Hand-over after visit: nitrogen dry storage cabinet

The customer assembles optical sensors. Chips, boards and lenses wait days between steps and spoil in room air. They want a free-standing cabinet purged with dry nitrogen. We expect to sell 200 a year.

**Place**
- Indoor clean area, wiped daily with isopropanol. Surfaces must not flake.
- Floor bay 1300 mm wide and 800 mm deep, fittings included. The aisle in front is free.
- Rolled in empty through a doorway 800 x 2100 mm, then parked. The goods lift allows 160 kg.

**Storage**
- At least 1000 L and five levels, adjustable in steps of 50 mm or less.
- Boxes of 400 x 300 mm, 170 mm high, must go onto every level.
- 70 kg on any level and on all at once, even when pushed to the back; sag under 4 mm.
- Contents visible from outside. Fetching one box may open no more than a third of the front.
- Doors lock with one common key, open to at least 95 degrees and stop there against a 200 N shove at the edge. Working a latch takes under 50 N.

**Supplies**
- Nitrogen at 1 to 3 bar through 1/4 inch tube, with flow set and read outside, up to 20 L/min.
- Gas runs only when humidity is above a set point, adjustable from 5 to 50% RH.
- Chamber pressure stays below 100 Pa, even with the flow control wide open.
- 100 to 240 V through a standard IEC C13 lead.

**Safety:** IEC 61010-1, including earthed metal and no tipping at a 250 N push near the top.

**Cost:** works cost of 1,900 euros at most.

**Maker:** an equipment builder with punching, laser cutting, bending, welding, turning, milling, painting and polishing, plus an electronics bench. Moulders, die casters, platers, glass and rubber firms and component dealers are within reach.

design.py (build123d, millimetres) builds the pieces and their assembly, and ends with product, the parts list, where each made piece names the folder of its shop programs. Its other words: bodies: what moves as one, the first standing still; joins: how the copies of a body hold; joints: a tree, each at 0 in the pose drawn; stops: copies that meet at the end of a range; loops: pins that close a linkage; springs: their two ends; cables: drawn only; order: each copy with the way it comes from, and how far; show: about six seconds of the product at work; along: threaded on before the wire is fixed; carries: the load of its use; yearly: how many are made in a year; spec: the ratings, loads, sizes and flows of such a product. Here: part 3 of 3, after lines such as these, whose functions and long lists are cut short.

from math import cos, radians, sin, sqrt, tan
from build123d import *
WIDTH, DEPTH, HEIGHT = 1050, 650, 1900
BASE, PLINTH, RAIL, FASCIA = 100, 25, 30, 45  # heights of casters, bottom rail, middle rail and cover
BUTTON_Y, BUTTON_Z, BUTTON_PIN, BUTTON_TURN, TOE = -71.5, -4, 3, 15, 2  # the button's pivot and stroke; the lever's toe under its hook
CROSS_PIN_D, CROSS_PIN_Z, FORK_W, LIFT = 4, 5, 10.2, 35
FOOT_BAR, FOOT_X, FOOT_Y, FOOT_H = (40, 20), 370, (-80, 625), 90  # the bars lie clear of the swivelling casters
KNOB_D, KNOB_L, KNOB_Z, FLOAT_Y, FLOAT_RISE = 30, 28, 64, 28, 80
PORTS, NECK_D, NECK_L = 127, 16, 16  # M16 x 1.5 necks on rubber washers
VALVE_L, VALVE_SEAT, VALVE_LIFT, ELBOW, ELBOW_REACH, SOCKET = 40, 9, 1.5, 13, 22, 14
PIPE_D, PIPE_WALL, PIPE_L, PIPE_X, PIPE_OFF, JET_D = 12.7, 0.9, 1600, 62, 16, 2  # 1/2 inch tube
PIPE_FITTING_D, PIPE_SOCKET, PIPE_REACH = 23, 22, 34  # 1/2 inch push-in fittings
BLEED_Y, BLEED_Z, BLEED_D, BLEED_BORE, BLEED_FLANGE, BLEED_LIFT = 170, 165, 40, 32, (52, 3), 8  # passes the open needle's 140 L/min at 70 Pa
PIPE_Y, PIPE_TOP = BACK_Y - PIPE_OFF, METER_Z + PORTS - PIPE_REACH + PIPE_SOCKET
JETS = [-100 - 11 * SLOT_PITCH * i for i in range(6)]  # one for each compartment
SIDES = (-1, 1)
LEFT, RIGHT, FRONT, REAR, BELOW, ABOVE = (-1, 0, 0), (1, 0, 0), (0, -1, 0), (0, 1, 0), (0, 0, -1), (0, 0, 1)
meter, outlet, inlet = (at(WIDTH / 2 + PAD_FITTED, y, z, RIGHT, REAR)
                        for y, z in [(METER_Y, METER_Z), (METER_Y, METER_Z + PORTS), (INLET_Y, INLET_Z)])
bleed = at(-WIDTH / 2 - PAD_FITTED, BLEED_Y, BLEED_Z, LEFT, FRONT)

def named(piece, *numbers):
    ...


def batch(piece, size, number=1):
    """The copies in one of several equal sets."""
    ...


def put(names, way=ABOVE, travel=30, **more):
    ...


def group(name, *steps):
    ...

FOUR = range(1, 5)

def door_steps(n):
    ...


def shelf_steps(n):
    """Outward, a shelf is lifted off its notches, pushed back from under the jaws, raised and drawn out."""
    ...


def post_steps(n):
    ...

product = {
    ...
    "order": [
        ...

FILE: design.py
        group("sill", put("Sill-1"), put(named("Post nut", 1, 2), path=[(0, 0, -5), (0, 30, 0)])),
        group("frame", put("Cross rail-1"), put(named("Earth stud", 4, 5) + named("Post nut", 3, 4), path=[(0, 0, 15), (0, 30, 0)]),
              put(named("Earth stud", 6, 7) + named("Post nut", 5, 6), path=[(0, 0, -15), (0, 30, 0)]),
              put(batch("Middle rail", 2), FRONT), put(batch("Stile", 4), REAR), put("@sill", REAR)),

        put("@frame", FRONT, 60),
        group("left", put("Left side-1"), put(named("Upright", 1, 2, 5, 6), RIGHT)), put("@left", LEFT, 60),
        group("right", put("Right side-1"), put(["Meter plate-1", *named("Upright", 3, 4, 7, 8)], LEFT)), put("@right", RIGHT, 60),
        group("roof", put("Roof-1"),
              *[put(batch("Panel nut", 2, n), path=[(0, 0, -5), (-side * 40, 0, 0), (0, 0, 20)]) for n, side in zip((1, 2), SIDES)],
              put(batch("Hinge stud", 4, 2), path=[(0, 0, -18), (0, 40, 0), (0, 0, 80)]),
              put(named("Post nut", 7, 8) + batch("Guard nut", 2), path=[(0, 0, 5), (0, 40, 0), (0, 0, 80)]),
              put(batch("Inlet nut", 2), path=[(0, -10, 0), (0, 0, 50)]), put(batch("Earth stud", 2) + batch("Supply stud", 2), BELOW)),
        put("@roof", ABOVE, 60),
        *[put([f"Caster {piece}-{n}" for piece in ("top", "fork", "wheel", "brake")], BELOW) for n in FOUR],
        *[put(f"Caster bolt-{n}", path=[(0, 0, -17), (side * 25, row * 25, 0), (0, 0, -BASE)])
          for n, (side, row) in enumerate([(side, row) for side in SIDES for row in SIDES] * 4, 1)],
        put(batch("Foot bar", 2), BELOW), put(batch("Foot bar bolt", 4), BELOW, 60), put(batch("Levelling foot", 4), BELOW, 60),

        put(batch("Sealing washer", 3), RIGHT), put("Bleed washer-1", LEFT),
        put([f"Flowmeter {piece}-1" for piece in ("block", "valve", "outlet", "needle", "knob", "float")], RIGHT),
        put("Gas inlet-1", RIGHT), put(["Bleed valve-1", "Bleed disc-1"], LEFT),
        put(batch("Neck nut", 3), path=[(-100, 0, 0), (0, -DEPTH, 0)]), put("Bleed nut-1", path=[(100, 0, 0), (0, 0, 50), (0, -DEPTH, 0)]),
        put(["Solenoid valve-1", "Solenoid plunger-1"], path=[(-100, 0, 0), (0, -DEPTH, 0)]),
        put(batch("Elbow", 3), path=[(-100, 0, 0), (0, -DEPTH, 0)]),
        put("Reducing elbow-1", path=[(0, 0, PIPE_SOCKET + 1), (0, -DEPTH, 0)]),
        put("End cap-1", path=[(0, 0, -PIPE_SOCKET - 1), (0, -50, 0), (0, 0, 50), (0, -DEPTH, 0)]),
        put(["Valve tube-1", "Feed tube-1"], in_place="threaded"),  # bowed by hand and pushed into their fittings
        *[put(pieces, path=[(0, 0, -15), (-100, 0, 0), (0, -DEPTH, 0)]) for pieces in (batch("Roof washer", 2), ["Probe-1", "Gland-1"])],
        put(batch("Roof nut", 2), ABOVE, 90),
        put(["Power supply-1", *batch("Earth lug", 2)], ABOVE, 90), put(batch("Earth nut", 2) + batch("Supply nut", 2), ABOVE, 90),
        put("Mains inlet-1", REAR, 40), put(batch("Inlet screw", 2), REAR),
        put("Valve guard-1", path=[(-110, 0, 0), (0, 0, -70), (0, -DEPTH, 0)]), put(batch("Guard screw", 2), path=[(0, 0, -70), (0, -DEPTH, 0)]),

        *[step for n in range(1, 6) for step in shelf_steps(n)], *post_steps(1), *post_steps(2),

        *[put(named(piece, *numbers), path=[(0, 0, 20 * way), (0, -60, 0)])
          for piece in ("Earth lug", "Earth nut") for way, numbers in zip(SIDES, [(4, 5), (6, 7)])],
        put(batch("Thrust washer", 2, 1), FRONT), put(batch("Thrust washer", 2, 2), FRONT),
        *[step for n in FOUR for step in door_steps(n)],
        *[step for n in (1, 2) for step in (
            group(f"bottom hinge {n}", put(f"Bottom hinge plate-{n}"), put(f"Hinge pin-{n}", BELOW)),
            group(f"top hinge {n}", put(f"Top hinge plate-{n}"), put(f"Hinge pin-{n + 2}")),
            put(f"@door {n}", FRONT, 80), put(f"@bottom hinge {n}", path=[(0, 0, -40), (0, -50, 0)]),
            *[put(copy, path=[(0, 0, 50), (0, -30, 0)]) for copy in (f"Middle pin-{n}", f"Thrust washer-{n + 4}")],
            put(f"@door {n + 2}", path=[(0, 0, 15), (0, -80, 0)]), put(f"@top hinge {n}", ABOVE, 70))],
        *[step for piece in ("Hinge washer", "Hinge nut")
          for step in (put(batch(piece, 4, 1), path=[(0, 0, -25), (0, -50, 0)]), put(batch(piece, 4, 2), ABOVE, 50))],
        *[put(named(piece, *numbers), path=[(0, 20, 0), (side * 200, 0, 0), (0, -120, 0)])
          for piece in ("Cam", "Cam washer", "Cam screw") for side, numbers in zip(SIDES, [(1, 3), (2, 4)])],
        put(batch("Stay pin", 2), path=[(0, 0, 250), (0, -120, 0)]), put(batch("Stay washer", 2), path=[(0, 0, -150), (0, -120, 0)]),

        *[put(f"Stay clip-{n}", path=[(side * 20, 0, 0), (0, 0, -150), (0, -120, 0)]) for n, side in zip((1, 2), SIDES)],
        put(batch("Window gasket", 4), in_place="wound"),  # worked onto the edge by hand; a cord draws its lip over the pane
        put(batch("Pane", 4), FRONT),

        group("controller", put("Board-1"), put(batch("Display", 2) + batch("LED digits", 2), FRONT),
              put(batch("Key switch", 5) + batch("Key", 5), FRONT), put(["Run lamp-1", "Fault lamp-1"], FRONT)),
        group("cover", put("Cover-1"), put(batch("Standoff", 4), FRONT), put("Overlay-1", FRONT), put("Mains switch-1", FRONT, 40),
              put("Earth stud-3"), put("Earth lug-3", BELOW, 60), put("Earth nut-3", BELOW, 60),
              put("@controller", path=[(0, 40, 0), (0, 0, -60)]), put(batch("Board screw", 4), path=[(0, 40, 0), (0, 0, -60)])),
        put("@cover", ABOVE, 60), put(batch("Panel screw", 4)),
    ],
    "show": [
        {"light": True, "seconds": 0.4},
        {"move": {"key 3": 0.3}, "seconds": 0.2},
        {"move": {"key 3": 0, "plunger": VALVE_LIFT, "knob": 360, "float": 60, "bleed": BLEED_LIFT / 2}, "seconds": 0.8},
        {"move": {"plunger": 0, "float": 0, "bleed": 0}, "seconds": 0.3},
        *[{"move": {f"{name} {n}": value for n in FOUR}, "seconds": seconds} for name, value, seconds in [
            ("button", BUTTON_TURN, 0.15), ("lever", LIFT, 0.25), ("button", 0, 0.1), ("latch", 90, 0.5), ("door", 105, 1.4),
            ("door", 0, 1.2), ("latch", 0, 0.4), ("button", BUTTON_TURN, 0.1), ("lever", 0, 0.25), ("button", 0, 0.1)]],
    ],
    "carries": [{"on": [level], "newtons": 785} for level in ["Floor-1", *batch("Shelf", 5)]],
    "spec": {
        "size": [None, DEPTH + FOOT_BAR[0] / 2 - FOOT_Y[0], HEIGHT], "volts": 230, "watts": 8,
        "flows": [
            {"of": "nitrogen", "bar": 3, "in": (inlet * Pos(0, 0, 6)).position, "out": (PIPE_X, PIPE_Y, PIPE_TOP + JETS[0]),
             "open": {"plunger": VALVE_LIFT, "float": FLOAT_RISE}, "shut": {"plunger": 0}, "bore": 2},
            {"of": "nitrogen", "bar": 0.001, "in": (bleed * Pos(0, 0, -NECK_L / 2)).position, "out": (bleed * Pos(BLEED_BORE / 2 + 4, 0, 7)).position,
             "open": {"bleed": BLEED_LIFT}, "shut": {"bleed": 0}, "bore": 25}],
    },
}
